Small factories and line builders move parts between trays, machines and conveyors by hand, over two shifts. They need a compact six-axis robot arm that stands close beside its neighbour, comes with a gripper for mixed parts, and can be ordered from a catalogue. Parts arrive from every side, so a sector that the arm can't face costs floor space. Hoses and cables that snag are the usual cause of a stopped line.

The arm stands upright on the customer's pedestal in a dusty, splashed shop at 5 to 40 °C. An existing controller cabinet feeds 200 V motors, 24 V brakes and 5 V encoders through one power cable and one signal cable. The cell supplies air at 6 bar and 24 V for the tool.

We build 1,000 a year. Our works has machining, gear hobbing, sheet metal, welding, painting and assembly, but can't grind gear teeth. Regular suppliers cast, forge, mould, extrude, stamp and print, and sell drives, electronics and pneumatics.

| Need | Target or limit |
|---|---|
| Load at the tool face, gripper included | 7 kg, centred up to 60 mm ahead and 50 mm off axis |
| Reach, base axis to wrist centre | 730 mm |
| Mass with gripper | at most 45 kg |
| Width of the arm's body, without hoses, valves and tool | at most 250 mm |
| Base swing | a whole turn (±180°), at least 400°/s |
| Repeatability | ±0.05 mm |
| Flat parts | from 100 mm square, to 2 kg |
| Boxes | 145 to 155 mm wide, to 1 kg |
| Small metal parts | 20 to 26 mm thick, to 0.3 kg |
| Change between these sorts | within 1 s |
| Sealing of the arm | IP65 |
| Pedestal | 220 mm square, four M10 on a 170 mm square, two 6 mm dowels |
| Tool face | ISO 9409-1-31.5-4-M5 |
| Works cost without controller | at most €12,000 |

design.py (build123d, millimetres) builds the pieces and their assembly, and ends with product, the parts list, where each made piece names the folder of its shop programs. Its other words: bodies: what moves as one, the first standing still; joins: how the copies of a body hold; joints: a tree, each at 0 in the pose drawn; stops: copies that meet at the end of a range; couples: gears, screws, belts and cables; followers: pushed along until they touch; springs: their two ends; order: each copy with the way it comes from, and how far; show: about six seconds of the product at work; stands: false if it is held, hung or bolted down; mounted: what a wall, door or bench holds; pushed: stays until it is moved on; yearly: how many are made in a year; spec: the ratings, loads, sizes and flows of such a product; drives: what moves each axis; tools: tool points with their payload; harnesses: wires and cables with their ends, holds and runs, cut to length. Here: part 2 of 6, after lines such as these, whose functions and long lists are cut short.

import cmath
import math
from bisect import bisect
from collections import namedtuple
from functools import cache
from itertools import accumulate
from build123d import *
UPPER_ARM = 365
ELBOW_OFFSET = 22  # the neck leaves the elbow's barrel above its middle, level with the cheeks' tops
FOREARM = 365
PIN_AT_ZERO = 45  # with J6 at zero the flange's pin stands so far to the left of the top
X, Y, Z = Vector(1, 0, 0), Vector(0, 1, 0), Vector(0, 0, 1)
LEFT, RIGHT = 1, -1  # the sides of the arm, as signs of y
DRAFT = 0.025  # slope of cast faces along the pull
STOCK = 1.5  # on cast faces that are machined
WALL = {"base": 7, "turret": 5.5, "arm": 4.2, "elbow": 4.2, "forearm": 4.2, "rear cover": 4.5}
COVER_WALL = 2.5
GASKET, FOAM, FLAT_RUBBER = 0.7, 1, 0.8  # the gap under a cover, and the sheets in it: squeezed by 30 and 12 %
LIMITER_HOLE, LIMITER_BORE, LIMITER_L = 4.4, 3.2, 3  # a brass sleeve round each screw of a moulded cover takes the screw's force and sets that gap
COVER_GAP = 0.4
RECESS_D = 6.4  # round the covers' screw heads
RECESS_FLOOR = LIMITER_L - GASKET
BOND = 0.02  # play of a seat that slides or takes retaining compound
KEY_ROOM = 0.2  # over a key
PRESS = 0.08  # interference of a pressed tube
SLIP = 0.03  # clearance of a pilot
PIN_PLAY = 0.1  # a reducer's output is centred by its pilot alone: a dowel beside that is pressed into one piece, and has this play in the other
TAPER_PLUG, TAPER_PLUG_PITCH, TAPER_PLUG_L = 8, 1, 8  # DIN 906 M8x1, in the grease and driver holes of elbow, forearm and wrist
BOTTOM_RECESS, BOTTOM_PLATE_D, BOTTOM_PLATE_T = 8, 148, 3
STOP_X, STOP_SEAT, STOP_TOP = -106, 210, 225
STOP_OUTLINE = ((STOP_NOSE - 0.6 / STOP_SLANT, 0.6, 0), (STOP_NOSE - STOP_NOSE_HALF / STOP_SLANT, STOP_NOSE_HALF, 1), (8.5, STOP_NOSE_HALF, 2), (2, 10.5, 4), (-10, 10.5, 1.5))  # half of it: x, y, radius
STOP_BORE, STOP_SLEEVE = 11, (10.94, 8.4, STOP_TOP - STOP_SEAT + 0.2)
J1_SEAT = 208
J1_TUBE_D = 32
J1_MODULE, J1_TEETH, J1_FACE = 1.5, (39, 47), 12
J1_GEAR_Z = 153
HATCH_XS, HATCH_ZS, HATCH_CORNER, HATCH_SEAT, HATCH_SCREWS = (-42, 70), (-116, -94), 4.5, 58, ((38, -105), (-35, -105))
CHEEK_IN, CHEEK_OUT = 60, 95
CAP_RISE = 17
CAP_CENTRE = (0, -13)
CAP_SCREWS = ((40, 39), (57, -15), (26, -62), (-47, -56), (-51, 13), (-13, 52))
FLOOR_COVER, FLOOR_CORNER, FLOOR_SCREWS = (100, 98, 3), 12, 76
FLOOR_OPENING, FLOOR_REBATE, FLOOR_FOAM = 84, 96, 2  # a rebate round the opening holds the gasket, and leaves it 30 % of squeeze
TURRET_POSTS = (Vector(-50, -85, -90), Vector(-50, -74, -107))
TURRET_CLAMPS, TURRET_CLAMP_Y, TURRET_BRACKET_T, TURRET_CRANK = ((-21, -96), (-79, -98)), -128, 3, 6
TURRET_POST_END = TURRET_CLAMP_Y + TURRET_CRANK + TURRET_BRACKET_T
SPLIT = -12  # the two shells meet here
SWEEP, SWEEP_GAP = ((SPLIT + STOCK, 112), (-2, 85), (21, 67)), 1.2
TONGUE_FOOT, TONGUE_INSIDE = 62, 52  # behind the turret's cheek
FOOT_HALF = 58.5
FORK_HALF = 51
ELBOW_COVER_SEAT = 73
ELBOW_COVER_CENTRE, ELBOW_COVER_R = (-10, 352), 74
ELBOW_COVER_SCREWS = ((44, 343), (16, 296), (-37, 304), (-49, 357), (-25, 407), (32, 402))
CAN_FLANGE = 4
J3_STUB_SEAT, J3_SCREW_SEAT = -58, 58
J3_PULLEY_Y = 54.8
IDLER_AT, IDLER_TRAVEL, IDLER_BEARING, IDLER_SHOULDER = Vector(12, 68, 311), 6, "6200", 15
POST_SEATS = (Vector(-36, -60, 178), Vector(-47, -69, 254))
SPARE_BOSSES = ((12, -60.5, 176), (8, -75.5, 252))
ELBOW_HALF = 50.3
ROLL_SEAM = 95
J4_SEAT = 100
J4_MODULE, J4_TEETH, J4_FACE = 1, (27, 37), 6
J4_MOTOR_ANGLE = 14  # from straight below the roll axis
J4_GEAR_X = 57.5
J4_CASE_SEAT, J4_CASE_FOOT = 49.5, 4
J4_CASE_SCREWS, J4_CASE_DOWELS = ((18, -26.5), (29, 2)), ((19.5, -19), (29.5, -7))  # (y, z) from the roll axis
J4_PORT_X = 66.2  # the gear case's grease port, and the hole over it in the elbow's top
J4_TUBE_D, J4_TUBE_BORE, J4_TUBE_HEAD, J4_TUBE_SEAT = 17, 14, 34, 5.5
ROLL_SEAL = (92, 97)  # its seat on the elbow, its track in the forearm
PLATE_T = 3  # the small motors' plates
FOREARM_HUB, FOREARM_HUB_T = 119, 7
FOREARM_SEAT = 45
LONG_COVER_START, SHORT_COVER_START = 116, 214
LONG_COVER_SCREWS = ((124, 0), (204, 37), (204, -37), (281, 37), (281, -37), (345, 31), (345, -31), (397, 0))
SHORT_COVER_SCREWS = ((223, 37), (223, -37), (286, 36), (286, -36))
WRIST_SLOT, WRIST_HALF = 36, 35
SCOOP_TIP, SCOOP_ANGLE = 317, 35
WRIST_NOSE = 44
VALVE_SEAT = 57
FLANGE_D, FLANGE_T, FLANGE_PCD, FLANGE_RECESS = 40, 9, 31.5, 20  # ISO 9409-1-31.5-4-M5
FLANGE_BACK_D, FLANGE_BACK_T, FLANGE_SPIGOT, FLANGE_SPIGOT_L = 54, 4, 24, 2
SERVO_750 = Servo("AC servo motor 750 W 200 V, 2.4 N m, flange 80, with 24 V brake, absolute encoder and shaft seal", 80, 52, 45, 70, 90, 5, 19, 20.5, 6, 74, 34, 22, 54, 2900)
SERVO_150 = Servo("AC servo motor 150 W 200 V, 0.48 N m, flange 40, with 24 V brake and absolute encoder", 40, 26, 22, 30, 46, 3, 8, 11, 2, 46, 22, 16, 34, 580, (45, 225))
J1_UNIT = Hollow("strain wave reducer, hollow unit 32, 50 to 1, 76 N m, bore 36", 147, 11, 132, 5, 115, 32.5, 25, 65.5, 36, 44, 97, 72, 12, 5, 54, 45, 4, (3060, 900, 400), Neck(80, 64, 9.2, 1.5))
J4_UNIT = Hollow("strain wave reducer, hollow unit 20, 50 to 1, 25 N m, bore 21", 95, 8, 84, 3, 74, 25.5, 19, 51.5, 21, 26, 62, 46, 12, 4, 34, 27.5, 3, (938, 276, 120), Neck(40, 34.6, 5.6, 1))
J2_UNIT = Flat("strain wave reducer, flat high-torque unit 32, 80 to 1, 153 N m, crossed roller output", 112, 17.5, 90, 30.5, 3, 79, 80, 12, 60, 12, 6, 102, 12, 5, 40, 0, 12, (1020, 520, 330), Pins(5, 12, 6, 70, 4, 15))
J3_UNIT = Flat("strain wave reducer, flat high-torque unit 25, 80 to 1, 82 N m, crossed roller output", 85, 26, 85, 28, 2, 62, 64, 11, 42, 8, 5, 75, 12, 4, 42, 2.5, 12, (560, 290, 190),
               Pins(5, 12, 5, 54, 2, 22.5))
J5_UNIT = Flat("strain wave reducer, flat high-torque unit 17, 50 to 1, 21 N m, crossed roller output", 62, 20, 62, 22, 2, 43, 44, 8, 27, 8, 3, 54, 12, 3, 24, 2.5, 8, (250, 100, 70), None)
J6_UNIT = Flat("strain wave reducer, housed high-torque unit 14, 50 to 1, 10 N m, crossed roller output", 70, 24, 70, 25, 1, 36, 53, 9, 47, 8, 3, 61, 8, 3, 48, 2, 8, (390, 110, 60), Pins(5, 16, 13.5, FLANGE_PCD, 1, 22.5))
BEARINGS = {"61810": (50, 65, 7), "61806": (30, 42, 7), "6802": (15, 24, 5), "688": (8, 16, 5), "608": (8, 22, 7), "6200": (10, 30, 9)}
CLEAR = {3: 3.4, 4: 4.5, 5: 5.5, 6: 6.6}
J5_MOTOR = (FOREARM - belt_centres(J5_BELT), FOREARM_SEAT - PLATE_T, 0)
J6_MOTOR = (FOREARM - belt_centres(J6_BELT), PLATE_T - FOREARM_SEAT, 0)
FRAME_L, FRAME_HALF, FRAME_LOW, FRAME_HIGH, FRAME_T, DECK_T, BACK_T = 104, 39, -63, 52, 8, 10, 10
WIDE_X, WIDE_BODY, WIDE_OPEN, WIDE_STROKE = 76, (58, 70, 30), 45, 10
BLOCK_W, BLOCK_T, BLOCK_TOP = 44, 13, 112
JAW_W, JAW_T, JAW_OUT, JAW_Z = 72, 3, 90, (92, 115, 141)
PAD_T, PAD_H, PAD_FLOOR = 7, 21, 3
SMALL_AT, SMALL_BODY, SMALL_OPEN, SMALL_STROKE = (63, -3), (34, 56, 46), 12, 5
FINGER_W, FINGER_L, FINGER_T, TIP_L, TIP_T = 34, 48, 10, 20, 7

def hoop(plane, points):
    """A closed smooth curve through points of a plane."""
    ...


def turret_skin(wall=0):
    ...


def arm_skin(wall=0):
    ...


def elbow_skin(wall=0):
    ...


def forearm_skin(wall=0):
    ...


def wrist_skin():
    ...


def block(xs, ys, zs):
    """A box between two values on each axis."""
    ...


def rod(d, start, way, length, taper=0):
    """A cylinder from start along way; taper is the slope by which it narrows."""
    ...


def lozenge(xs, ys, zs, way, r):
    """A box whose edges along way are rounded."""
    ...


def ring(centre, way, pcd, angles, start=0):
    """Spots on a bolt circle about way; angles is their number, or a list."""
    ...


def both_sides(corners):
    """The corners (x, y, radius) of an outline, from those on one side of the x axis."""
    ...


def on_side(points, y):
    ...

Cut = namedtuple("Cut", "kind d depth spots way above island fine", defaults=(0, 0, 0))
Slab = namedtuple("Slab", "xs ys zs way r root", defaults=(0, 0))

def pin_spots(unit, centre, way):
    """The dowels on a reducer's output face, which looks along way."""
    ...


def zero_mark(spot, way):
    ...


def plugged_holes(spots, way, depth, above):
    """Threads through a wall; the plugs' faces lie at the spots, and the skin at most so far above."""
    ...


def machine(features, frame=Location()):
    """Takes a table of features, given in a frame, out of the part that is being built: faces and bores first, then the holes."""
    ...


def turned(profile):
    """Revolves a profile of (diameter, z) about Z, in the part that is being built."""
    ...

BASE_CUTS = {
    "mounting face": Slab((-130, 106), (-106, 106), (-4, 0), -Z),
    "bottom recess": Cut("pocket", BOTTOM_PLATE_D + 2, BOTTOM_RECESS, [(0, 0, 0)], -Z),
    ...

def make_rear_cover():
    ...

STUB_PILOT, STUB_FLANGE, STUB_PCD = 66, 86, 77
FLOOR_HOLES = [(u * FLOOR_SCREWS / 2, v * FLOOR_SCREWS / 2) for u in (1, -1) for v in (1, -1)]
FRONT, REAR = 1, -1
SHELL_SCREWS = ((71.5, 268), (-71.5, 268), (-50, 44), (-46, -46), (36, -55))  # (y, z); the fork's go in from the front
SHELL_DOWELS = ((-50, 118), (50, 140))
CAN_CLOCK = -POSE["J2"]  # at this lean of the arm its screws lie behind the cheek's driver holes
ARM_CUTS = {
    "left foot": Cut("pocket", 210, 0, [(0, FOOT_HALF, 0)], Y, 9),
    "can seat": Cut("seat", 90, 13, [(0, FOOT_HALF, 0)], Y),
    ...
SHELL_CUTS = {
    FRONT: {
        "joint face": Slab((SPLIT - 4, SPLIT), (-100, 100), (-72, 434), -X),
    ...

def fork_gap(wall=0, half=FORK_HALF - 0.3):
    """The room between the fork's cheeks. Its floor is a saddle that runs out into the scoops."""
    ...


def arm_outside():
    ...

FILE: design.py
@cache
def arm_room(pads=SPLIT):
    """The inside of both shells, with bearing walls, bosses and windows. The pads for motor bracket, earth and cable tie begin at x = pads."""
    with BuildPart() as room:
        add(arm_skin(WALL["arm"]))
        add(block((-70, 70), (-67, 67), (-70, 440)), mode=Mode.INTERSECT)
        add([block((-70, 70), (46, 70), (-70, 60)), block((-70, 70), (-47.5, -70), (-70, 52))], mode=Mode.SUBTRACT)
        add([block((-70, 70), (s * (FOOT_HALF - 4), s * 70), (40, 115)) for s in (LEFT, RIGHT)], mode=Mode.SUBTRACT)
        add([fork_gap(WALL["arm"], FORK_HALF + 3.3), block((-70, 70), (-FORK_HALF, -FORK_HALF - WALL["arm"]), (280, 440))], mode=Mode.SUBTRACT)
        bosses = [lozenge((-70, 1), (y - 7, y + 7), (z - 14 * (z < 0) - 7, z + 7), X, 6.5) for y, z in SHELL_SCREWS[2:]]
        bosses += [lozenge((-24, 0), (y * 0.88, y * 1.3), (z - 6, z + 6), X, 5) for y, z in SHELL_DOWELS]
        bosses += [lozenge((pads, 60), (20, 44), (178, 190), X, 5), lozenge((pads, 60), (8, 38), (152, 162), X, 4.5), lozenge((pads, 60), (-64, -36), (144, 156), X, 5)]
        bosses += [rod(13, spot, Y, 13.5) for spot in (*SPARE_BOSSES, *POST_SEATS)]
        bosses += [rod(13, spot - X * 4, X, 30) for spot in map(Vector, SHELL_CUTS[FRONT]["screw recesses"].spots)]
        add(bosses, mode=Mode.SUBTRACT)
        collar = rod(92, (0, FORK_HALF, UPPER_ARM), Y, J3_SCREW_SEAT + 1 - FORK_HALF) - rod(56, (0, 0, UPPER_ARM), Y, 70) - block((-26.5, 20), (0, 70), (300, UPPER_ARM))
        add([collar, rod(94, (0, -FORK_HALF, UPPER_ARM), -Y, STOCK - J3_STUB_SEAT - FORK_HALF)], mode=Mode.SUBTRACT)
        add([lozenge((-44.5, 44.5), (s * 62, s * 90), (UPPER_ARM - 46, UPPER_ARM + 44.5), Y, 44) for s in (LEFT, RIGHT)])
        add(lozenge((-21, 11), (-62, -90), (302, 340), Y, 10))
    return room.part.solids().sort_by(SortBy.VOLUME)[-1]


@cache
def upper_arm():
    """Both shells as they are bored: dowelled and bolted together. They stay a numbered pair."""
    with BuildPart() as arm:
        add(arm_outside())
        add(arm_room(), mode=Mode.SUBTRACT)
        machine(ARM_CUTS)
    return arm.part


@cache
def tongue(gap=0):
    """The outline of the rear shell's tongue, or of the front shell's notch, drawn out through the left wall."""
    top, _, tip = SWEEP
    with BuildPart() as prism:
        with BuildSketch(Plane.XZ.offset(-TONGUE_INSIDE)):
            with BuildLine():
                ThreePointArc(*SWEEP)
                Polyline(tip, (tip[0], TONGUE_FOOT), (SPLIT - 4, TONGUE_FOOT), (SPLIT - 4, top[1]), top)
            make_face()
            if gap:
                offset(amount=gap)
        extrude(amount=-14)
    return prism.part


def arm_shell(side):
    half = block((SPLIT, 100 * side), (-110, 110), (-80, 440))
    with BuildPart() as shell:
        add(upper_arm())
        add(half - tongue(SWEEP_GAP) if side == FRONT else half + tongue(), mode=Mode.INTERSECT)
        machine({name: cut for name, cut in SHELL_CUTS[side].items() if not name.startswith("joint face")})
    return shell.solids().sort_by(SortBy.VOLUME)[-1]


def make_front_shell():
    return arm_shell(FRONT)


def make_rear_shell():
    return arm_shell(REAR)


# ---------------------------------------------------------------- elbow
J3_OUTPUT = FORK_HALF - J3_UNIT.length
CUP_BACK = J3_OUTPUT - 9.5
ELBOW_CUTS = {
    "left face": Cut("pocket", 176, 0, [(0, ELBOW_HALF, 0)], Y, 4),
    "reducer cup": Cut("pocket", J3_UNIT.od + 3, ELBOW_HALF - J3_OUTPUT - 1.5, [(0, ELBOW_HALF, 0)], Y),
    "output pilot": Cut("seat", J3_UNIT.out_d, 1.5, [(0, J3_OUTPUT + 1.5, 0)], Y),
    "output holes": Cut("drill", 5.5, 11, ring((0, J3_OUTPUT, 0), Y, J3_UNIT.out_pcd, 8), Y),
    "output dowels": Cut("ream", J3_UNIT.pins.d + PIN_PLAY, 11, pin_spots(J3_UNIT, (0, J3_OUTPUT, 0), -Y), Y),
    "right face": Cut("pocket", 176, 0, [(0, -ELBOW_HALF, 0)], -Y, 4),
    "bearing seat": Cut("seat", 65 + BOND, ELBOW_HALF - 41.2, [(0, -ELBOW_HALF, 0)], -Y),
    "cable bore": Cut("pocket", 62, 4.5, [(0, -41.2, 0)], -Y),
    "output screw seats": Cut("sink", 9.5, 0, ring((0, J3_OUTPUT - 5, 0), -Y, J3_UNIT.out_pcd, 8), -Y, 6),
    "tie screw": Cut("tap", 3, 6, [(-24, CUP_BACK, 14.5)], -Y),
    "earth screw": Cut("tap", 3, 6, [(8.3, CUP_BACK, 20)], -Y),
    "nose": Cut("pocket", 112, 0, [(J4_SEAT, 0, ELBOW_OFFSET)], X, 3),
    "seal track": Cut("pocket", 120, 0, [(ROLL_SEAM, 0, ELBOW_OFFSET)], X, 6, ROLL_SEAL[0]),
    "reducer seat": Cut("seat", J4_UNIT.body, 13, [(J4_SEAT, 0, ELBOW_OFFSET)], X),
    "reducer screws": Cut("tap", 3, 7, ring((J4_SEAT, 0, ELBOW_OFFSET), X, J4_UNIT.pcd, 12), X),
    "gear case boss": Cut("pocket", 73, 0, [(J4_CASE_SEAT, 0, ELBOW_OFFSET)], X, 3),
    "gear case screws": Cut("tap", 4, 7.5, [(J4_CASE_SEAT, y, ELBOW_OFFSET + z) for y, z in J4_CASE_SCREWS], X),
    "gear case dowels": Cut("bottom ream", 4, 5, [(J4_CASE_SEAT, y, ELBOW_OFFSET + z) for y, z in J4_CASE_DOWELS], X),
    "grease access": plugged_holes([Vector(J4_PORT_X, 0, 72)], Z, 13, 2),
    "J3 mark": zero_mark((0, 45, 60.2), Z),
    "J4 mark": zero_mark((90, 51.5, ELBOW_OFFSET), Y),
}


@cache
def elbow_outside():
    return elbow_skin() & block((-70, J4_SEAT + 2 * STOCK), (-ELBOW_HALF - 3, ELBOW_HALF + 3), (-70, 80))

@cache
def elbow_room():
    """The inside, round the cup of the elbow reducer."""
    with BuildPart() as room:
        add(elbow_skin(WALL["elbow"]))
        add(block((-70, J4_SEAT - 12), (-44.5, 44.5), (-70, 80)), mode=Mode.INTERSECT)
        add([rod(97, (0, CUP_BACK, 0), Y, 40), rod(76, (0, -38, 0), -Y, 10), rod(2 * TAPER_PLUG, ELBOW_CUTS["grease access"].spots[0], -Z, 11)], mode=Mode.SUBTRACT)
        add(lozenge((30, J4_CASE_SEAT + STOCK), (CUP_BACK, 35), (-11, 30), X, 4) & rod(72.6, (0, 0, ELBOW_OFFSET), X, 60), mode=Mode.SUBTRACT)
        add([rod(59, (0, -30, 0), -Y, 35), rod(J4_UNIT.body - 2 * STOCK, (80, 0, ELBOW_OFFSET), X, 35), rod(J3_UNIT.od, (0, J3_OUTPUT + 3, 0), Y, 39)])
    return room.part


def make_elbow():
    with BuildPart() as elbow:
        add(elbow_outside())
        add(elbow_room(), mode=Mode.SUBTRACT)
        machine(ELBOW_CUTS)
    return elbow.part


# ---------------------------------------------------------------- forearm
PLATE_SEAT = FOREARM_SEAT - PLATE_T
BELT_PLATE, BELT_PLATE_SCREWS = (44, 70), [(x, z) for x in (-6, 6) for z in (-31, 31)]
SIDE_PLATE_TAIL, SIDE_PLATE_HALF = 71, 28  # the reducer plate reaches so far behind the wrist's axis
SIDE_PLATE_SCREWS = [(x, z) for x in (300, 322) for z in (-22.5, 22.5)]  # the J5 belt runs between their heads
VALVE_BOSSES = [(x, y, VALVE_SEAT) for x in (150, 218) for y in (-16, 16)]
WRIST_STUB_PCD = 50
FOREARM_TIE, FOREARM_EARTH = Vector(153, 43, 9), (143, 42, -12)
TIE_SPACER = 35  # it brings the forearm's tie onto the roll axis
# Each screw of the hub has a driver hole on its own axis, behind the wrist. The three lowest threads stay empty, which leaves the scoop's underside smooth
HUB_SCREWS = ring((FOREARM_HUB, 0, 0), X, J4_UNIT.out_pcd, range(-30, 211, 360 // J4_UNIT.out_n))
DRIVER_HOLES = [Vector(round(SCOOP_TIP - 3.5 - abs(spot.Z) * math.tan(math.radians(SCOOP_ANGLE))), spot.Y, spot.Z) for spot in HUB_SCREWS]
FOREARM_CUTS = {
    "root face": Cut("pocket", 112, 0, [(ROLL_SEAM + 0.5, 0, 0)], -X, 5),
    "skirt bore": Cut("seat", ROLL_SEAL[1], 17, [(ROLL_SEAM + 0.5, 0, 0)], -X),
    "reducer relief": Cut("pocket", 77, 0, [(FOREARM_HUB - 0.7, 0, 0)], -X, 7),
    "hub pilot": Cut("pocket", J4_UNIT.out_d, 0, [(FOREARM_HUB, 0, 0)], -X, 1),
    "tube seat": Cut("seat", J4_TUBE_HEAD, J4_TUBE_SEAT, [(FOREARM_HUB, 0, 0)], -X),
    "tube shoulder": Cut("pocket", J4_TUBE_HEAD - 2, 4, [(FOREARM_HUB + J4_TUBE_SEAT, 0, 0)], -X),
    "hub back": Cut("back", 54, 0, [(FOREARM_HUB + FOREARM_HUB_T, 0, 0)], X, 3),
    "hub holes": Cut("drill", 4.5, FOREARM_HUB_T + 2, HUB_SCREWS, -X),
    "short cover seat": Slab((SHORT_COVER_START, 430), (FOREARM_SEAT, 62), (-66, 66), Y, 11),
    "J5 plate seat": Slab((J5_MOTOR[0] - 24, J5_MOTOR[0] + 24), (PLATE_SEAT, FOREARM_SEAT), (-35.5, 35.5), Y, 5.5),
    "side plate seat": Slab((FOREARM - SIDE_PLATE_TAIL - 1, FOREARM), (PLATE_SEAT, FOREARM_SEAT), (-SIDE_PLATE_HALF - 0.5, SIDE_PLATE_HALF + 0.5), Y, 5.5),
    "reducer seat": Cut("seat", J5_UNIT.od, 10, [(FOREARM, FOREARM_SEAT, 0)], Y),
    "side plate screws": Cut("tap", 4, 7.5, on_side(SIDE_PLATE_SCREWS, PLATE_SEAT), Y),
    "J5 plate screws": Cut("tap", 3, 6, [Vector(J5_MOTOR) + Vector(x, 0, z) for x, z in BELT_PLATE_SCREWS], Y),
    "short cover screws": Cut("tap", 3, 6, on_side(SHORT_COVER_SCREWS, FOREARM_SEAT), Y),
    "long cover seat": Slab((LONG_COVER_START, 470), (-62, -FOREARM_SEAT), (-50, 50), -Y, 49),
    "J6 plate seat": Slab((J6_MOTOR[0] - 24, J6_MOTOR[0] + 24), (-FOREARM_SEAT, -PLATE_SEAT), (-35.5, 35.5), -Y, 16),
    "stub face": Cut("pocket", 57, PLATE_T, [(FOREARM, -FOREARM_SEAT, 0)], -Y),
    "stub seat": Cut("seat", 43, 7, [(FOREARM, -PLATE_SEAT, 0)], -Y),
    "stub screws": Cut("tap", 3, 7, ring((FOREARM, -PLATE_SEAT, 0), -Y, WRIST_STUB_PCD, 4, 45), -Y),
    "J6 plate screws": Cut("tap", 3, 6, [Vector(J6_MOTOR) + Vector(x, 0, z) for x, z in BELT_PLATE_SCREWS], -Y),
    "long cover screws": Cut("tap", 3, 6, on_side(LONG_COVER_SCREWS, -FOREARM_SEAT), -Y),
    "valve seats": Cut("sink", 16, 0, VALVE_BOSSES, Z, 3),
    "valve plate screws": Cut("tap", 4, 7, VALVE_BOSSES, Z),
    "wrist slot": Slab((SCOOP_TIP + 2, 420), (-WRIST_SLOT, WRIST_SLOT), (-60, 60), X),
    "driver holes": plugged_holes(DRIVER_HOLES, X, TAPER_PLUG_L + 2, 8),
    "tie and earth screws": Cut("tap", 3, 7, [FOREARM_TIE, FOREARM_EARTH], -Y),
    "J4 mark": zero_mark((101, 52.6, 0), Y),
    "J5 mark": zero_mark((FOREARM, -40, 39.5), Z),
}


@cache
def wrist_gap(wall=0):
    """The slot in which the wrist swings, as cast, scooped out above and below."""
    back = SCOOP_TIP - wall - 80 * math.tan(math.radians(SCOOP_ANGLE))
    with BuildPart() as gap:
        with BuildSketch(Plane.XZ) as profile:
            Polygon((back, -80), (440, -80), (440, 80), (back, 80), (SCOOP_TIP - wall, 0), align=None)
            fillet([v for v in profile.vertices() if abs(v.Y) < 1], 12)
        extrude(amount=WRIST_SLOT - STOCK + 4 * wall, both=True)
        fillet([e for e in gap.edges() if abs(e.center().Y) > 1 and e.center().X < SCOOP_TIP and abs(e.center().Z) < 79], 7)
    return gap.part


@cache
def forearm_outside():
    with BuildPart() as shape:
        add(forearm_skin())
        add([block((SHORT_COVER_START + STOCK, 440), (FOREARM_SEAT + STOCK, 70), (-70, 70)),
             lozenge((LONG_COVER_START + STOCK, 470), (-70, -FOREARM_SEAT - STOCK), (-49, 49), Y, 48)], mode=Mode.SUBTRACT)
        add([rod(14, Vector(spot) - Z * 9, Z, 9 + STOCK, 0.1) for spot in FOREARM_CUTS["valve seats"].spots])
    return shape.part


@cache
def forearm_room():
    """The inside, with a window under each cover."""
    with BuildPart() as room:
        add(forearm_skin(WALL["forearm"]))
        add(block((FOREARM_HUB + FOREARM_HUB_T + STOCK, 330), (-35, 70), (-60, 60)), mode=Mode.INTERSECT)
        add(block((SHORT_COVER_START - 4, 340), (35, 75), (-65, 65)), mode=Mode.SUBTRACT)
        add(wrist_gap(5), mode=Mode.SUBTRACT)
        add([rod(12, spot, -Z, 12.5) for spot in FOREARM_CUTS["valve seats"].spots], mode=Mode.SUBTRACT)
        add([rod(11, FOREARM_TIE, Y, 14), rod(11, FOREARM_EARTH, Y, 14), *(rod(2 * TAPER_PLUG, spot - X * TAPER_PLUG_L, X, 13) for spot in DRIVER_HOLES)], mode=Mode.SUBTRACT)
        add([lozenge((132, 290), (-70, -30), (-27, 27), Y, 12), lozenge((224, 290), (30, 70), (-26, 26), Y, 8)])
        add([rod(J4_TUBE_HEAD - 2 - 2 * STOCK, (110, 0, 0), X, 25), rod(74, (100, 0, 0), X, 17), rod(94, (80, 0, 0), X, 31)])
        add([rod(J5_UNIT.od - 2 * STOCK, (FOREARM, 30, 0), Y, 40), rod(43 - 2 * STOCK, (FOREARM, -30, 0), -Y, 40)])
    return room.part


def make_forearm():
    with BuildPart() as forearm:
        add(forearm_outside())
        add(wrist_gap(), mode=Mode.SUBTRACT)
        add(forearm_room(), mode=Mode.SUBTRACT)
        machine(FOREARM_CUTS)
    return forearm.part


# ---------------------------------------------------------------- wrist
J5_OUTPUT = PLATE_SEAT - J5_UNIT.length
# The mitre gears dip in 12 cm3 of the reducers' semi-fluid grease, a third of their room. Lip seals on the stub and on the cross shaft keep it from the slot and the belt,
# and both reducers go on with flange sealant. It is filled through the port on top, and drained there with the forearm rolled over
WRIST_SEAL, CROSS_SEAL, WRIST_BEARING_DEPTH = (25, 40, 5), (8, 14, 4), 7.8  # shaft, bore, width
WRIST_CUTS = {
    "left face": Cut("pocket", 112, 0, [(0, WRIST_HALF, 0)], Y, 3),
    "reducer cup": Cut("pocket", J5_UNIT.od + 2, WRIST_HALF - J5_OUTPUT - 1.5, [(0, WRIST_HALF, 0)], Y),
    "output pilot": Cut("seat", J5_UNIT.out_d, 1.5, [(0, J5_OUTPUT + 1.5, 0)], Y),
    "output holes": Cut("drill", 3.4, 8, ring((0, J5_OUTPUT, 0), Y, J5_UNIT.out_pcd, 8), Y),
    "right face": Cut("pocket", 112, 0, [(0, -WRIST_HALF, 0)], -Y, 3),
    "gear room": Cut("pocket", 38, WRIST_HALF + J5_OUTPUT - 6, [(0, -WRIST_HALF, 0)], -Y),
    "bearing seat": Cut("seat", 42 + BOND, WRIST_BEARING_DEPTH, [(0, -WRIST_HALF, 0)], -Y),
    "seal seat": Cut("seat", *WRIST_SEAL[1:], [(0, WRIST_BEARING_DEPTH - WRIST_HALF, 0)], -Y),
    "grease port": plugged_holes([(4, -7, 37)], Z, 22, 1.5),
    "nose": Cut("pocket", 84, 0, [(WRIST_NOSE, 0, 0)], X, 4),
    "reducer pilot": Cut("seat", J6_UNIT.pilot, 2.5, [(WRIST_NOSE, 0, 0)], X),
    "shaft bearing seat": Cut("seat", 22 + BOND, 27, [(WRIST_NOSE - 2.5, 0, 0)], X),
    "reducer screws": Cut("tap", 3, 6, ring((WRIST_NOSE, 0, 0), X, J6_UNIT.pcd, 8), X),
    "J5 mark": zero_mark((0, -30, 36.1), Z),
    "J6 mark": zero_mark((33, 0, 37), Z),
}


@cache
def wrist_outside():
    return wrist_skin() & block((-50, WRIST_NOSE + STOCK + 1), (-WRIST_HALF - STOCK, WRIST_HALF + STOCK), (-50, 50))


def make_wrist():
    with BuildPart() as wrist:
        add(wrist_outside())
        machine(WRIST_CUTS)
    return wrist.part


# ---------------------------------------------------------------- moulded covers
# form(side, wall) gives the cover's body less that wall; its rim lies at y = side x rim.
Cover = namedtuple("Cover", "form side rim screws")


@cache
def cap_form(side, wall):
    """A shallow dome on the outline of the turret's cheek."""
    if side == LEFT:
        return cap_form(RIGHT, wall).mirror(Plane.XZ)
    rim = (turret_skin() & block((-99, 99), (0, CHEEK_OUT), (-140, 99))).faces().filter_by(GeomType.PLANE).sort_by(Axis.Y)[-1].outer_wire()
    centre = complex(*CAP_CENTRE)
    spokes = [complex(p.X, p.Z) - centre for p in (rim.position_at((k + 2) % 24 / 24) for k in range(24))]
    levels = [(-3, 1.012), *(((CAP_RISE - wall) * math.sin(t) ** 0.95, math.cos(t) ** 0.9 * (1 - 0.03 * math.sin(t))) for t in map(math.radians, (2, 13, 24, 36, 47, 57, 66, 74, 81, 88)))]
    return Solid.make_loft([hoop(Plane.XZ.offset(-side * (CHEEK_OUT + GASKET + rise)), [((p := centre + s * (1 - wall / abs(s)) * size).real, p.imag) for s in spokes]) for rise, size in levels])


@cache
def elbow_cover_form(side, wall):
    edge = rod(2 * (ELBOW_COVER_R - COVER_GAP - wall), on_side([ELBOW_COVER_CENTRE], side * (ELBOW_COVER_SEAT - 3))[0], Y * side, 40, DRAFT)
    return arm_skin(wall) & edge


@cache
def forearm_cover_form(side, wall):
    start, half, r = (SHORT_COVER_START, 66, 11) if side == LEFT else (LONG_COVER_START, 50, 49)
    inset = COVER_GAP + wall
    with BuildPart() as form:
        with BuildSketch(Plane.XZ.offset(-side * (FOREARM_SEAT - 3))):
            with Locations((start + 180, 0)):
                RectangleRounded(360 - 2 * inset, 2 * (half - inset), r - inset)
        extrude(amount=-side * 20, taper=1.5)
        add(forearm_skin(wall), mode=Mode.INTERSECT)
        if wall and side == LEFT:
            dome = form.faces().sort_by(Axis.Y)[-1]
            fillet([e for e in dome.edges() if e.center().X < start + 8 and e.center().Y > FOREARM_SEAT], wall / 2)
    return form.part


@cache
def cable_cover_form(side, wall):
    inset = COVER_GAP + wall
    with BuildPart() as form:
        with BuildSketch(Plane.XZ.offset(HATCH_SEAT - 2)):
            with Locations((sum(HATCH_XS) / 2, sum(HATCH_ZS) / 2)):
                RectangleRounded(*(b - a - 2 * inset for a, b in (HATCH_XS, HATCH_ZS)), HATCH_CORNER - inset)
        extrude(amount=36, taper=1)
        add(turret_skin(wall), mode=Mode.INTERSECT)
    return form.part


NOSE_SCREW_ANGLES = (30, 330)  # these two screws of the short cover go into the wrist reducer
COVERS = {
    "Left shoulder cap": Cover(cap_form, LEFT, CHEEK_OUT + GASKET, CAP_SCREWS),
    "Right shoulder cap": Cover(cap_form, RIGHT, CHEEK_OUT + GASKET, CAP_SCREWS),
    "Cable cover": Cover(cable_cover_form, RIGHT, HATCH_SEAT + GASKET, HATCH_SCREWS),
    "Left elbow cover": Cover(elbow_cover_form, LEFT, ELBOW_COVER_SEAT + GASKET, ELBOW_COVER_SCREWS),
    "Right elbow cover": Cover(elbow_cover_form, RIGHT, ELBOW_COVER_SEAT + GASKET, ELBOW_COVER_SCREWS),
    "Short cover": Cover(forearm_cover_form, LEFT, FOREARM_SEAT + GASKET, (*SHORT_COVER_SCREWS, *((p.X, p.Z) for p in ring((FOREARM, 0, 0), Y, J5_UNIT.pcd, NOSE_SCREW_ANGLES)))),
    "Long cover": Cover(forearm_cover_form, RIGHT, FOREARM_SEAT + GASKET, LONG_COVER_SCREWS),
}


def outboard(cover, past=0):
    """All that lies outside the plane of a cover's rim, and so much past it."""
    return block((-200, 600), (cover.side * (cover.rim - past), cover.side * 200), (-200, 600))


def cover_recesses(cover):
    profile = [(0, -2), (LIMITER_HOLE / 2, -2), (LIMITER_HOLE / 2, RECESS_FLOOR), (RECESS_D / 2, RECESS_FLOOR), (RECESS_D / 2 + 30 * DRAFT, 30), (0, 30)]
    pin = Solid.revolve(Face(Wire.make_polygon([(a, 0, b) for a, b in profile])), 360, Axis.Z)
    return [pin.moved(Plane(spot, z_dir=Y * cover.side).location) for spot in on_side(cover.screws, cover.side * cover.rim)]


@cache
def cover_room(cover):
    """The hollow side, less a boss round each screw."""
    bosses = [rod(RECESS_D + 4.4, spot, Y * cover.side, 34, -DRAFT) for spot in on_side(cover.screws, cover.side * (cover.rim - 6))]
    return cover.form(cover.side, COVER_WALL).cut(*bosses).solids().sort_by(SortBy.VOLUME)[-1]


@cache
def moulded_cover(name):
    cover = COVERS[name]
    with BuildPart() as shell:
        add(cover.form(cover.side, 0))
        add(outboard(cover), mode=Mode.INTERSECT)
        add(cover_room(cover), mode=Mode.SUBTRACT)
        add(cover_recesses(cover), mode=Mode.SUBTRACT)
    return shell.part


def make_left_shoulder_cap():
    with BuildPart() as cap:
        mirror(make_right_shoulder_cap(), Plane.XZ)
    return cap.part


def make_cable_cover():
    return moulded_cover("Cable cover")


def make_right_shoulder_cap():
    return moulded_cover("Right shoulder cap")


def make_left_elbow_cover():
    return moulded_cover("Left elbow cover")


def make_right_elbow_cover():
    return moulded_cover("Right elbow cover")


def make_short_cover():
    return moulded_cover("Short cover")


def make_long_cover():
    return moulded_cover("Long cover")


def gasket(cover, inward, t=FOAM):
    """A flat seal, as thick as it is cut, with the outline of a cover's rim and a tab out to each boss that stands free."""
    levels = cover.faces().filter_by(Axis((0, 0, 0), inward)).group_by(Axis((0, 0, 0), inward), tol_digits=3)
    *bosses, rim = levels[-1].sort_by(SortBy.AREA)
    with BuildPart() as seal:
        extrude(rim, t, dir=inward)
        for boss in bosses:
            centre = boss.center()
            out = rim.distance_to_with_closest_points(centre)[1] - centre
            side = out.normalized().cross(inward) * 5.3
            tab = [centre + side, centre + out.normalized() * 3, centre - side, centre + out + out.normalized() - side, centre + out + out.normalized() + side]
            extrude(Face(Wire.make_polygon(tab)), t, dir=inward)
            extrude(boss, t, dir=inward)
    return seal.part


def make_shoulder_gasket():
    return gasket(make_left_shoulder_cap(), -Y)


def make_elbow_gasket():
    return gasket(make_left_elbow_cover(), -Y)


def make_short_gasket():
    return gasket(make_short_cover(), -Y)


def make_long_gasket():
    return gasket(make_long_cover(), Y)


def make_rear_gasket():
    return gasket(make_rear_cover(), X, FLAT_RUBBER)


# ---------------------------------------------------------------- turned pieces of the joints
# Each is its outside and its bore as steps (diameter, from z, to z), and the features that are milled or drilled afterwards.
Turned = namedtuple("Turned", "outside bore cuts", defaults=((), {}))
EDGE = 0.4  # chamfer on turned edges
JOURNAL = 15.01  # of the shoulder motor's shaft, ground to m5
KEY, SMALL_KEY = (4, 4, 10), (2, 2, 6)  # DIN 6885 A
CAN_END, CAN_SHOULDER, CAN_WALL, CAN_FACE = 9, 47.5, 54.5, FOOT_HALF + CAN_FLANGE  # along the shoulder axis
SHIELD_RIM, SHIELD_BACK, SHIELD_FRONT = 5.5, 7, 15
J2_STACK = 26
STACK_END = CAN_SHOULDER - J2_STACK
STATOR_PIN = Vector(40.5, 0, STACK_END + J2_STACK / 2)  # its inner end, in the stack's groove
WAVE_BACK, WAVE_HUB = 2.2, 12  # from a flat unit's input face to its wave generator; the length of J2's hub
SHAFT_SHOULDER = CAN_FACE + WAVE_BACK
SHAFT_END, END_WASHER_T = SHAFT_SHOULDER + WAVE_HUB - 0.3, 1.5
CAN_SEAL, CAN_NOSE = CAN_FACE + 0.8, CAN_FACE + 1.8
J1_CASE_SEAL, J2_SHAFT_SEAL, J4_CASE_SEAL = (J1_TUBE_D, 42, 4), (15, 21, 3), (J4_TUBE_D, 23, 3)  # shaft, bore, width
BRAKE_D, BRAKE_L, ENCODER_D, ENCODER_L = 70, 20, 38, 11.5
ENCODER_SPIGOT, ENCODER_THREAD = 20, (3, 3.5, [Vector(0, 6, -17.5)], Y)
LEAD_HOLE, ENCODER_SOCKET = (0, -38), (0, -21, -20)
J2_EARTH = (23, -31.5, SHIELD_RIM)
KEY_HOLE_TURN = Rot(0, 0, 45)  # the key for the encoder's hub passes between the brake's screws
CAN_SCREW_WAYS = (X, Y, -X)
J1_INPUT = J1_SEAT + J1_UNIT.out_z + 1 - J1_UNIT.length
J4_INPUT = J4_SEAT + J4_UNIT.out_z + 1 - J4_UNIT.length
J1_HUB, J4_HUB, HEAD_RECESS = J1_INPUT - J1_GEAR_Z, J4_INPUT - J4_GEAR_X, 4.5
FLANGE_STEP = FLANGE_BACK_T - FLANGE_T
IDLER_SEAT, IDLER_W, IDLER_L = BEARINGS[IDLER_BEARING][0] - BOND, BEARINGS[IDLER_BEARING][2], IDLER_AT.Y - J3_PULLEY_Y
STUB_TIE, STUB_EARTH = (0, 27.5, -4), (-19, -19, -4)
BRACKET_Y = -79  # the inner face of the upper arm's conduit bracket
POSTS = {"Long post": POST_SEATS[0].Y - BRACKET_Y, "Short post": POST_SEATS[1].Y - BRACKET_Y,
         **{f"{name} turret post": seat.Y - TURRET_POST_END for name, seat in zip(("Upper", "Lower"), TURRET_POSTS)}}
TURNED = {
    "J1 tube": Turned(((J1_TUBE_D, -95, 2), (48 + PRESS, 2, 9), (54, 9, 11)), ((28, -95, 7), (36, 7, 11))),
    "J4 tube": Turned(((J4_TUBE_D, -72, 1.5), (J4_TUBE_HEAD + PRESS, 1.5, J4_TUBE_SEAT)), ((J4_TUBE_BORE, -72, J4_TUBE_SEAT),)),
    "Stub": Turned(((STUB_FLANGE, -4, 0), (STUB_PILOT - SLIP, 0, 7), (54, 7, 9.5), (50 - BOND, 9.5, 16.5)), ((43, -4, 16.5),),
                   {"screw holes": Cut("drill", 4.5, 5, ring((0, 0, -4), -Z, STUB_PCD, 6), -Z), "tie and earth screws": Cut("tap", 3, 6.5, [STUB_TIE, STUB_EARTH], -Z)}),
    "Wrist stub": Turned(((56.5, -PLATE_T, 0), (43 - SLIP, 0, 6), (33, 6, 7.5), (30 - BOND, 7.5, 14.5), (WRIST_SEAL[0], 14.5, 22)), ((16 + BOND, -PLATE_T, 2), (CROSS_SEAL[1], 2, 17), (16 + BOND, 17, 22)),
                         {"screw holes": Cut("drill", 3.4, 4, ring((0, 0, -PLATE_T), -Z, WRIST_STUB_PCD, 4, 45), -Z)}),
    "Motor can": Turned(((90 - SLIP, CAN_END, FOOT_HALF), (J2_UNIT.od, FOOT_HALF, CAN_FACE), (J2_UNIT.pilot - SLIP, CAN_FACE, CAN_NOSE)),
                        ((85 + 2 * BOND, CAN_END, CAN_SHOULDER), (82, CAN_SHOULDER, CAN_WALL), (24 + BOND, CAN_WALL, CAN_WALL + 5), (J2_SHAFT_SEAL[1], CAN_WALL + 5, CAN_SEAL), (17, CAN_SEAL, CAN_NOSE)),
                        {"bolt holes": Cut("drill", 5.5, CAN_FLANGE + 1, ring((0, 0, CAN_FACE), Z, J2_UNIT.pcd, 12, CAN_CLOCK), Z), "stator pin": Cut("ream", 3, 3.5, [(45, 0, STATOR_PIN.Z)], X),
                         **{f"shield hole {k + 1}": Cut("drill", 3.4, 4, [way * 45 + Z * (CAN_END + 3)], way) for k, way in enumerate(CAN_SCREW_WAYS)}}),
    "End shield": Turned(((90 - SLIP, SHIELD_RIM, CAN_END), (85, CAN_END, STACK_END - 0.1)),  # its rim centres the brake, and its spigot shuts the stator in
                         ((BRAKE_D + SLIP, SHIELD_RIM, SHIELD_BACK), (21.5, SHIELD_BACK, SHIELD_FRONT - 5.2), (24 + BOND, SHIELD_FRONT - 5.2, SHIELD_FRONT), (82, SHIELD_FRONT, STACK_END - 0.1)),
                         {"brake screws": Cut("tap", 4, 9.5, ring((0, 0, SHIELD_BACK), Z, 60, 3, 90), -Z), "lead hole": Cut("drill", 4.5, 9.8, [(*LEAD_HOLE, SHIELD_RIM)], -Z),
                          "earth screw": Cut("tap", 3, 6, [J2_EARTH], -Z),
                          **{f"can screw {k + 1}": Cut("tap", 3, 7, [way * 42.5 + Z * (CAN_END + 3)], way) for k, way in enumerate(CAN_SCREW_WAYS)}}),
    "Rotor shaft": Turned(((6, -22, -12), (12, -12, SHIELD_FRONT - 5), (JOURNAL, SHIELD_FRONT - 5, SHIELD_FRONT), (17.5, SHIELD_FRONT, STACK_END - 1), (55, STACK_END - 1, STACK_END),
                           (51 - 2 * BOND, STACK_END, CAN_SHOULDER), (17.5, CAN_SHOULDER, CAN_WALL), (JOURNAL, CAN_WALL, SHAFT_SHOULDER), (J2_UNIT.shaft, SHAFT_SHOULDER, SHAFT_END)), (),
                          {**{name: Slab((d / 2 - 2.5, d / 2 + 1), (-2, 2), (z - 5, z + 5), X, 1.99) for name, d, z in (("drive keyway", J2_UNIT.shaft, SHAFT_SHOULDER + WAVE_HUB / 2), ("brake keyway", 12, 1.5))},
                           "end screw": Cut("tap", 4, 10, [(0, 0, SHAFT_END)], Z)}),
    "Cross shaft": Turned(((8 - BOND, 8.5, 53.3),), (), {name: Slab((2.8, 5), (-1, 1), (z - 3, z + 3), X, 0.99) for name, z in (("gear keyway", 13), ("pulley keyway", 49))}),
    "J1 wheel": Turned(((J1_MODULE * (J1_TEETH[1] + 2), 0, J1_FACE), (62, J1_FACE, J1_HUB + 2)), ((53, 0, HEAD_RECESS), (J1_UNIT.bore, HEAD_RECESS, J1_HUB), (J1_UNIT.in_d + BOND, J1_HUB, J1_HUB + 2)),
                       {"screw holes": Cut("drill", 4.5, J1_FACE, ring((0, 0, HEAD_RECESS), -Z, J1_UNIT.in_pcd, 6), -Z)}),
    "J1 pinion": Turned(((J1_MODULE * (J1_TEETH[0] + 2), 0, J1_FACE + 1),), ((SERVO_750.shaft + BOND, 0, J1_FACE + 1),)),
    "J4 wheel": Turned(((J4_MODULE * (J4_TEETH[1] + 2), 0, J4_FACE), (J4_UNIT.in_d, J4_FACE, J4_HUB), (J4_UNIT.bore - BOND, J4_HUB, J4_HUB + 2)), ((J4_TUBE_D + 1, 0, J4_HUB + 2),),
                       {"screw holes": Cut("drill", 3.2, J4_HUB + 1, ring((0, 0, 0), -Z, J4_UNIT.in_pcd, 6), -Z)}),
    "J4 pinion": Turned(((J4_MODULE * (J4_TEETH[0] + 2), 0, J4_FACE + 1),), ((SERVO_150.shaft + BOND, 0, J4_FACE + 1),)),
    "Tool flange": Turned(((FLANGE_SPIGOT - BOND, -FLANGE_T - FLANGE_SPIGOT_L, -FLANGE_T), (FLANGE_BACK_D, -FLANGE_T, FLANGE_STEP), (FLANGE_D, FLANGE_STEP, 0)), ((10, -FLANGE_T - FLANGE_SPIGOT_L, -6), (FLANGE_RECESS, -6, 0)),
                          {"tool threads": Cut("tap", 5, FLANGE_T + 2, ring((0, 0, 0), Z, FLANGE_PCD, 4, 45), Z), "pin hole": Cut("ream", 5, FLANGE_T + 1, ring((0, 0, 0), Z, FLANGE_PCD, 1), Z),
                           "screw holes": Cut("drill", 3.4, FLANGE_BACK_T + 1, ring((0, 0, FLANGE_STEP), Z, J6_UNIT.out_pcd, J6_UNIT.out_n, -J6_UNIT.pins.start), Z),
                           "J6 mark": zero_mark(ring((0, 0, FLANGE_STEP - FLANGE_BACK_T / 2), Z, FLANGE_BACK_D, 1, PIN_AT_ZERO)[0], X.rotate(Axis.Z, PIN_AT_ZERO))}),
    "Idler pin": Turned(((IDLER_SEAT, 0, IDLER_W), (IDLER_SHOULDER, IDLER_W, IDLER_L)), (), {"clamp screw": Cut("tap", 5, IDLER_L + 2, [(0, 0, IDLER_L)], Z)}),

    "Centring ring": Turned(((FLANGE_RECESS - SLIP, -6, 4),), ((12, -6, 4),)),
    **{name: Turned(((10, 0, length),), ((5.5, 0, length),)) for name, length in POSTS.items()},
}
BACKLASH = 0.06


def meshing(teeth, toward_pinion, pinion_turn):
    """The angle of a pinion's first tooth from its keyway, at which it meshes with a wheel whose first tooth is at 0."""
    return (toward_pinion + 180 - pinion_turn + (toward_pinion * teeth[1] + 180) / teeth[0]) % (360 / teeth[0])


# Module, teeth, the angle of the first tooth, and the motor whose key it takes.
GEARS = {"J1 wheel": (J1_MODULE, J1_TEETH[1], 0, None), "J1 pinion": (J1_MODULE, J1_TEETH[0], meshing(J1_TEETH, 180, 90), SERVO_750),
         "J4 wheel": (J4_MODULE, J4_TEETH[1], 0, None), "J4 pinion": (J4_MODULE, J4_TEETH[0], meshing(J4_TEETH, 270 - J4_MOTOR_ANGLE, 0), SERVO_150)}


def stepped(steps, sense):
    """The (diameter, z) points along steps, with a chamfer on each edge that stands out. sense: 1 outside, -1 in a bore."""
    points = []
    for k, (d, low, high) in enumerate(steps):
        free = [not 0 <= j < len(steps) or sense * (d - steps[j][0]) > 3 * EDGE for j in (k - 1, k + 1)]
        points += [(d - 2 * EDGE * sense, low), (d, low + EDGE)] if free[0] else [(d, low)]
        points += [(d, high - EDGE), (d - 2 * EDGE * sense, high)] if free[1] else [(d, high)]
    return points


def tooth_flank(module, teeth, scale=1.0):
    """(radius, angle from the tooth's middle) along one 20 degree involute flank, from root to tip."""
    pitch, pressure = module * teeth / 2, math.radians(20)
    base, root, tip = pitch * math.cos(pressure), pitch - 1.25 * module, pitch + module
    half = (math.pi * module / 2 - BACKLASH * scale) / (2 * pitch) + math.tan(pressure) - pressure
    radii = [root] * (root < base) + [max(base, root) + (tip - max(base, root)) * k / 3 for k in range(4)]
    return [(r, half - math.tan(a := math.acos(min(base / r, 1))) + a) for r in radii]


def key_top(shaft, key):
    return shaft / 2 + 0.4 * key


def keyway(shaft, key):
    """Cuts a hub's keyway toward +x, in the part that is being built."""
    add(block((0, key_top(shaft, key) + KEY_ROOM), (-key / 2, key / 2), (-99, 99)), mode=Mode.SUBTRACT)


def turned_piece(name):
    outside, bore, cuts = TURNED[name]
    with BuildPart() as piece:
        turned(stepped(outside, 1) + (stepped(bore, -1)[::-1] or [(0, outside[-1][2]), (0, outside[0][1])]))
        if name in GEARS:
            module, teeth, first, motor = GEARS[name]
            flank = tooth_flank(module, teeth)
            gap = [*flank, (flank[-1][0] + 1, flank[-1][1])]
            gap += [(r, 2 * math.pi / teeth - a) for r, a in gap[::-1]]
            with BuildSketch():
                with PolarLocations(0, teeth, first):
                    Polygon(*[(r * math.cos(a), r * math.sin(a)) for r, a in gap], align=None)
            extrude(amount=outside[0][2], mode=Mode.SUBTRACT)
            if motor:
                keyway(motor.shaft, motor.key)
        machine(cuts)
    return piece.part


def make_j1_tube():
    return turned_piece("J1 tube")


def make_j4_tube():
    return turned_piece("J4 tube")


def make_stub():
    return turned_piece("Stub")


def make_wrist_stub():
    return turned_piece("Wrist stub")


def make_motor_can():
    return turned_piece("Motor can")


def make_end_shield():
    return turned_piece("End shield")


def make_rotor_shaft():
    return turned_piece("Rotor shaft")


def make_cross_shaft():
    return turned_piece("Cross shaft")


def make_j1_wheel():
    return turned_piece("J1 wheel")


def make_j1_pinion():
    return turned_piece("J1 pinion")


def make_j4_wheel():
    return turned_piece("J4 wheel")


def make_j4_pinion():
    return turned_piece("J4 pinion")


def make_tool_flange():
    return turned_piece("Tool flange")


def make_idler_pin():
    return turned_piece("Idler pin")


def make_centring_ring():
    return turned_piece("Centring ring")


def make_long_post():
    return turned_piece("Long post")


def make_short_post():
    return turned_piece("Short post")


def make_upper_turret_post():
    return turned_piece("Upper turret post")


def make_lower_turret_post():
    return turned_piece("Lower turret post")


# ---------------------------------------------------------------- sheet pieces
# A flat piece: its thickness, its outline as (x, y, corner radius), round holes (d, x, y), slots along x (width, length, x, y), and drilled features.
Plate = namedtuple("Plate", "t corners holes slots cuts", defaults=((), (), {}))


def rectangle(xs, ys, r):
    return ((xs[0], ys[0], r), (xs[1], ys[0], r), (xs[1], ys[1], r), (xs[0], ys[1], r))


def motor_screws(servo, z, at=(0, 0)):
    return ring((*at, z), Z, servo.pcd, servo.ears)


VALVE_PLATE_T = 5
VALVE_DECK = VALVE_SEAT + VALVE_PLATE_T
STRAPS, STRAP_W = {"Rear strap": 134, "Front strap": 189}, 18
STAND_SCREWS = [(x, -27) for x in STRAPS.values()]
MANIFOLD_AT, MANIFOLD_SCREWS = (178, 27), ((178, 3), (178, 51))
# A bent ear aims the wrist's conduit upward: its bend on the valve plate, its heading, its slope, the clamp's place up that slope, and its screws
DECK_BRACKET, DECK_SLOPE, DECK_CLAMP, DECK_BRACKET_T = Pos(236, -25, VALVE_DECK) * Rot(0, 0, 12), 50, 28, 3
DECK_LEG = Pos(0, 0, DECK_BRACKET_T / 2) * Rot(0, -DECK_SLOPE, 0)
DECK_SCREWS = [Vector(x, 0, DECK_BRACKET_T) for x in (-10, -19)]
BASE_TIE = (0, 30)
PLATES = {
    "Bottom plate": Plate(BOTTOM_PLATE_T, rectangle((-BOTTOM_PLATE_D / 2, BOTTOM_PLATE_D / 2), (-BOTTOM_PLATE_D / 2, BOTTOM_PLATE_D / 2), BOTTOM_PLATE_D / 2),
                          [(4.5, p.X, p.Y) for p in BASE_CUTS["bottom screws"].spots], (), {"tie screw": Cut("tap", 3, 4.5, [(*BASE_TIE, BOTTOM_PLATE_T)], Z)}),
    "Floor cover": Plate(FLOOR_COVER[2], rectangle(*((-size / 2, size / 2) for size in FLOOR_COVER[:2]), FLOOR_CORNER), [(3.4, x, y) for x, y in FLOOR_HOLES]),
    "Stop block": Plate(STOP_TOP - STOP_SEAT, both_sides(STOP_OUTLINE), (), (), {"bore": Cut("bottom ream", STOP_BORE, STOP_TOP - STOP_SEAT + 5, [(0, 0, STOP_TOP - STOP_SEAT)], Z)}),
    "Belt motor plate": Plate(PLATE_T, rectangle((-BELT_PLATE[0] / 2, BELT_PLATE[0] / 2), (-BELT_PLATE[1] / 2, BELT_PLATE[1] / 2), 16), [(SERVO_150.pilot + 0.2, 0, 0)],
                              [(3.4, 6, x, y) for x, y in BELT_PLATE_SCREWS], {"motor screws": Cut("tap", 3, PLATE_T + 1.5, ring((0, 0, PLATE_T), Z, SERVO_150.pcd, 2, 135), Z)}),
    "Reducer plate": Plate(PLATE_T, both_sides(((-SIDE_PLATE_TAIL, -SIDE_PLATE_HALF, 6), (-12, -SIDE_PLATE_HALF, 3), (-4, -30.7, 20), (30.7, -30.7, 30.7))),
                           [(J5_UNIT.pilot + 0.2, 0, 0), *((3.4, p.X, p.Y) for p in ring((0, 0, 0), Z, J5_UNIT.pcd, 12)), *((4.5, x - FOREARM, z) for x, z in SIDE_PLATE_SCREWS)]),
    "Valve plate": Plate(VALVE_PLATE_T, rectangle((118, 241), (-38, 56), 4),
                         [(4.5, x, y) for x, y, _ in FOREARM_CUTS["valve plate screws"].spots], (),
                         {"threads": Cut("tap", 4, 6.5, [(x, y, VALVE_PLATE_T) for x, y, *_ in (*STAND_SCREWS, *MANIFOLD_SCREWS, *((DECK_BRACKET * Pos(spot)).position for spot in DECK_SCREWS))], Z)}),
}


def rounded_path(corners, closed=True):
    """Each corner of a path as (start, middle, end) of its arc, in complex numbers."""
    points, arcs = [complex(x, y) for x, y, _ in corners], []
    for k, (here, (*_, r)) in enumerate(zip(points, corners)):
        if closed or 0 < k < len(points) - 1:
            back, on = ((p - here) / abs(p - here) for p in (points[k - 1], points[(k + 1) % len(points)]))
            half = math.acos((back * on.conjugate()).real) / 2
            arcs.append((here + back * r / math.tan(half), here + (back + on) / abs(back + on) * r * (1 / math.sin(half) - 1), here + on * r / math.tan(half)))
    return arcs


def girdle(circles):
    """The arcs, as (start, middle, end), of a band drawn tight round circles (x, y, radius) that are listed anticlockwise. One with a negative radius presses on its back."""
    discs = [(complex(x, y), r) for x, y, r in circles]
    if len(discs) == 1:
        discs, outs = discs * 2, (0, math.pi)
    else:
        outs = [cmath.phase(b - a) - math.acos((r - s) / abs(b - a)) for (a, r), (b, s) in zip(discs, discs[1:] + discs[:1])]
    return [tuple(centre + cmath.rect(r, outs[k - 1] + share * ((outs[k] - outs[k - 1]) % math.copysign(math.tau, r))) for share in (0, 0.5, 1)) for k, (centre, r) in enumerate(discs)]


def rounded_face(corners, path=rounded_path, mode=Mode.ADD):
    """Draws an outline of arcs and the lines between them, in the sketch that is being built."""
    arcs = [[(p.real, p.imag) for p in arc] for arc in path(corners)]
    edges = [Edge.make_three_point_arc(*arc) for arc in arcs if arc[0] != arc[2]]
    edges += [Edge.make_line(a[2], b[0]) for a, b in zip(arcs, arcs[1:] + arcs[:1]) if math.dist(a[2], b[0]) > 1e-6]
    make_face(edges, mode=mode)


def flat_piece(name):
    t, corners, holes, slots, cuts = PLATES[name]
    with BuildPart() as plate:
        with BuildSketch() as blank:
            rounded_face(corners)
            for d, x, y in holes:
                with Locations((x, y)):
                    Circle(d / 2, mode=Mode.SUBTRACT)
            for width, length, x, y in slots:
                with Locations((x, y)):
                    SlotOverall(length, width, mode=Mode.SUBTRACT)
        extrude(blank.sketch, t, dir=Z)
        machine(cuts)
    return plate.part


def make_bottom_plate():
    return flat_piece("Bottom plate")


def make_floor_cover():
    return flat_piece("Floor cover")


def make_belt_motor_plate():
    return flat_piece("Belt motor plate")


def make_reducer_plate():
    return flat_piece("Reducer plate")


def make_valve_plate():
    return flat_piece("Valve plate")


def plate_gasket(name, opening):
    """A flat seal with a plate's outline and holes, as thick as it is cut."""
    with BuildPart() as seal:
        with BuildSketch() as blank:
            rounded_face(PLATES[name].corners)
            for d, x, y in (*PLATES[name].holes, (opening, 0, 0)):
                with Locations((x, y)):
                    Circle(d / 2, mode=Mode.SUBTRACT)
        extrude(blank.sketch, FLAT_RUBBER, dir=Z)
    return seal.part


def make_bottom_gasket():
    return plate_gasket("Bottom plate", 123)


def make_floor_gasket():
    """A foam ring, as thick as it is cut."""
    with BuildPart() as seal:
        with BuildSketch():
            Circle(FLOOR_REBATE / 2 - COVER_GAP)
            Circle(FLOOR_OPENING / 2, mode=Mode.SUBTRACT)
        extrude(amount=FLOOR_FOAM)
    return seal.part


# A bent strip: its thickness, the plane of its section, its middle line in that plane, from and to along the plane's normal, and its holes.
Strip = namedtuple("Strip", "t plane path span cuts")
BLOCK_OUT = WIDE_OPEN + BLOCK_T
JAW_SCREWS = [(WIDE_X + u, BLOCK_OUT + JAW_T, 101) for u in (-12, 12)]
PAD_HOLES = ((-12, -9), (12, -9))
PAD_SCREWS = [(WIDE_X + u, JAW_OUT, JAW_Z[2] + v) for u, v in PAD_HOLES]
STAND_T, STAND_Y, STAND_LEAN, STAND_H = 4, -55, 17, 136
UPRIGHT = Pos(0, STAND_Y, VALVE_DECK + STAND_T / 2) * Rot(-STAND_LEAN, 0, 0)  # the middle plane of the straps' leaning legs
UPRIGHT_OUT = Vector(0, -math.cos(math.radians(STAND_LEAN)), math.sin(math.radians(STAND_LEAN)))
BOX_AT, BOX_SIZE = (sum(STRAPS.values()) / 2, STAND_T / 2, 104), (88, 40, 72)  # the middle of its back on those legs; its sizes
BOX_SCREWS = tuple((x - BOX_AT[0], z) for x, z in zip(STRAPS.values(), (-24, 16)))  # (x, z) from there
STAND_CLAMP = (STRAPS["Rear strap"], -STAND_T / 2, 17)


def on_upright(x, z, y=-STAND_T / 2):
    return (UPRIGHT * Pos(x, y, z)).position


def strap(name, box_screw, **holes):
    """One of the two legs that carry the junction box."""
    x = STRAPS[name]
    return Strip(STAND_T, Plane.YZ, ((-21, VALVE_DECK + STAND_T / 2), *(tuple(on_upright(0, h, 0))[1:] for h in (0, STAND_H))), (x - STRAP_W / 2, x + STRAP_W / 2),
                 {"foot hole": Cut("drill", 4.5, STAND_T + 1, [(x, STAND_SCREWS[0][1], VALVE_DECK + STAND_T)], Z),
                  "box hole": Cut("drill", 3.4, STAND_T + 1, [on_upright(x, BOX_AT[2] + box_screw[1])], UPRIGHT_OUT), **holes})


CRANKS = ((-40, 0), (-22, 0), (-8, TURRET_CRANK), (8, TURRET_CRANK), (22, 0), (40, 0))  # the turret's bracket: along it from its posts, and in from its ears
STRIPS = {
    "Rear strap": strap("Rear strap", BOX_SCREWS[0], clamp=Cut("drill", 5.5, STAND_T + 1, [on_upright(*STAND_CLAMP[::2])], UPRIGHT_OUT)),
    "Front strap": strap("Front strap", BOX_SCREWS[1]),
    "Deck bracket": Strip(DECK_BRACKET_T, Plane.XZ, ((-25, DECK_BRACKET_T / 2), *(((DECK_LEG * Pos(s, 0, 0)).position.X, (DECK_LEG * Pos(s, 0, 0)).position.Z) for s in (0, DECK_CLAMP + 7))), (-8, 8),
                          {"screw holes": Cut("drill", 4.5, DECK_BRACKET_T + 1, DECK_SCREWS, Z),
                           "clamp screw": Cut("tap", 5, DECK_BRACKET_T + 2, [(DECK_LEG * Pos(DECK_CLAMP, 0, DECK_BRACKET_T / 2)).position], Plane(DECK_LEG).z_dir)}),
    "Turret bracket": Strip(TURRET_BRACKET_T, Plane.XY, [(TURRET_POSTS[0].X + x, TURRET_CLAMP_Y + TURRET_BRACKET_T / 2 + y) for x, y in CRANKS], (-114, -83),
                            {"post holes": Cut("drill", 5.5, TURRET_BRACKET_T + 1, [(p.X, TURRET_CLAMP_Y + TURRET_CRANK, p.Z) for p in TURRET_POSTS], -Y),
                             "clamp screws": Cut("tap", 5, TURRET_BRACKET_T + 2, on_side(TURRET_CLAMPS, TURRET_CLAMP_Y), -Y)}),
    "Jaw": Strip(JAW_T, Plane.YZ, ((BLOCK_OUT + JAW_T / 2, JAW_Z[0]), (BLOCK_OUT + JAW_T / 2, JAW_Z[1]), (JAW_OUT - JAW_T / 2, JAW_Z[1]), (JAW_OUT - JAW_T / 2, JAW_Z[2])),
                 (WIDE_X - JAW_W / 2, WIDE_X + JAW_W / 2), {"screw holes": Cut("drill", 5.5, JAW_T + 1, JAW_SCREWS, Y), "pad screws": Cut("tap", 3, JAW_T + 1.5, PAD_SCREWS, Y)}),
}


def bent_piece(name):
    """The inside radius of every bend is one thickness."""
    t, plane, path, span, cuts = STRIPS[name]
    points = [complex(*p) for p in path]
    heads = [(b - a) / abs(b - a) for a, b in zip(points, points[1:])]
    corners = []
    for side in (1, -1):
        edge = [(points[0] + side * 0.5j * t * heads[0], 0)]
        edge += [(p + side * 0.5j * t * (a + b) / (1 + (b / a).real), t if side * (b / a).imag > 0 else 2 * t) for p, a, b in zip(points[1:], heads, heads[1:])]
        corners += [(p.real, p.imag, r) for p, r in (*edge, (points[-1] + side * 0.5j * t * heads[-1], 0))][::side]
    with BuildPart() as strip:
        with BuildSketch(plane.offset(span[0])) as profile:
            rounded_face(corners)
        extrude(profile.sketch, span[1] - span[0], dir=plane.z_dir)
        machine(cuts)
    return strip.part


def make_rear_strap():
    return bent_piece("Rear strap")


def make_front_strap():
    return bent_piece("Front strap")


def make_deck_bracket():
    return bent_piece("Deck bracket")


def make_turret_bracket():
    return bent_piece("Turret bracket")


def make_jaw():
    return bent_piece("Jaw")


def make_jaw_pad():
    """The screw heads lie 1 under the face that grips."""
    with BuildPart() as pad:
        with BuildSketch():
            with Locations((0, -PAD_H / 2)):
                RectangleRounded(JAW_W, PAD_H, 1)
        extrude(amount=PAD_T)
        with Locations(*((u, v, PAD_T) for u, v in PAD_HOLES)):
            CounterBoreHole(CLEAR[3] / 2, RECESS_D / 2, PAD_T - PAD_FLOOR)
    return pad.part


# ---------------------------------------------------------------- milled pieces
Milled = namedtuple("Milled", "xs ys zs cuts")
FRAME_IN = FRAME_T - FRAME_HALF
SMALL_FACE = -FRAME_HALF - SMALL_BODY[1] - 7  # the face of the small gripper's guide
FINGER_SEAT = SMALL_OPEN + 9  # from the small gripper's middle to the back of a jaw
FINGER_END = SMALL_FACE - 1 - FINGER_L
DECKS = {"Cup plate": FRAME_LOW + DECK_T / 2, "Top plate": FRAME_HIGH - DECK_T / 2}
SIDE_SCREWS = {"Back plate": ((5, -41), (5, 33)), "Cup plate": tuple((x, DECKS["Cup plate"]) for x in (18, 70)), "Top plate": tuple((x, DECKS["Top plate"]) for x in (26, 78)),
               "Sensor arm": ((94, -2),)}  # (x, z)
CORNER_SCREWS = {name: [Vector(0, y, z) for y in (-12, 29)] for name, z in DECKS.items()}  # they close the frame into a box
TOOL_SCREWS = ring((BACK_T, 0, 0), X, FLANGE_PCD, 4, 45)
SMALL_SCREWS = [(SMALL_AT[0], FRAME_IN, SMALL_AT[1] + v) for v in (-15, 15)]
WIDE_SCREWS = [(WIDE_X + u, v, FRAME_HIGH - DECK_T) for u in (-22, 22) for v in (-15, 15)]
FINGER_SCREWS = [(0, SMALL_FACE - v) for v in (6, 15)]
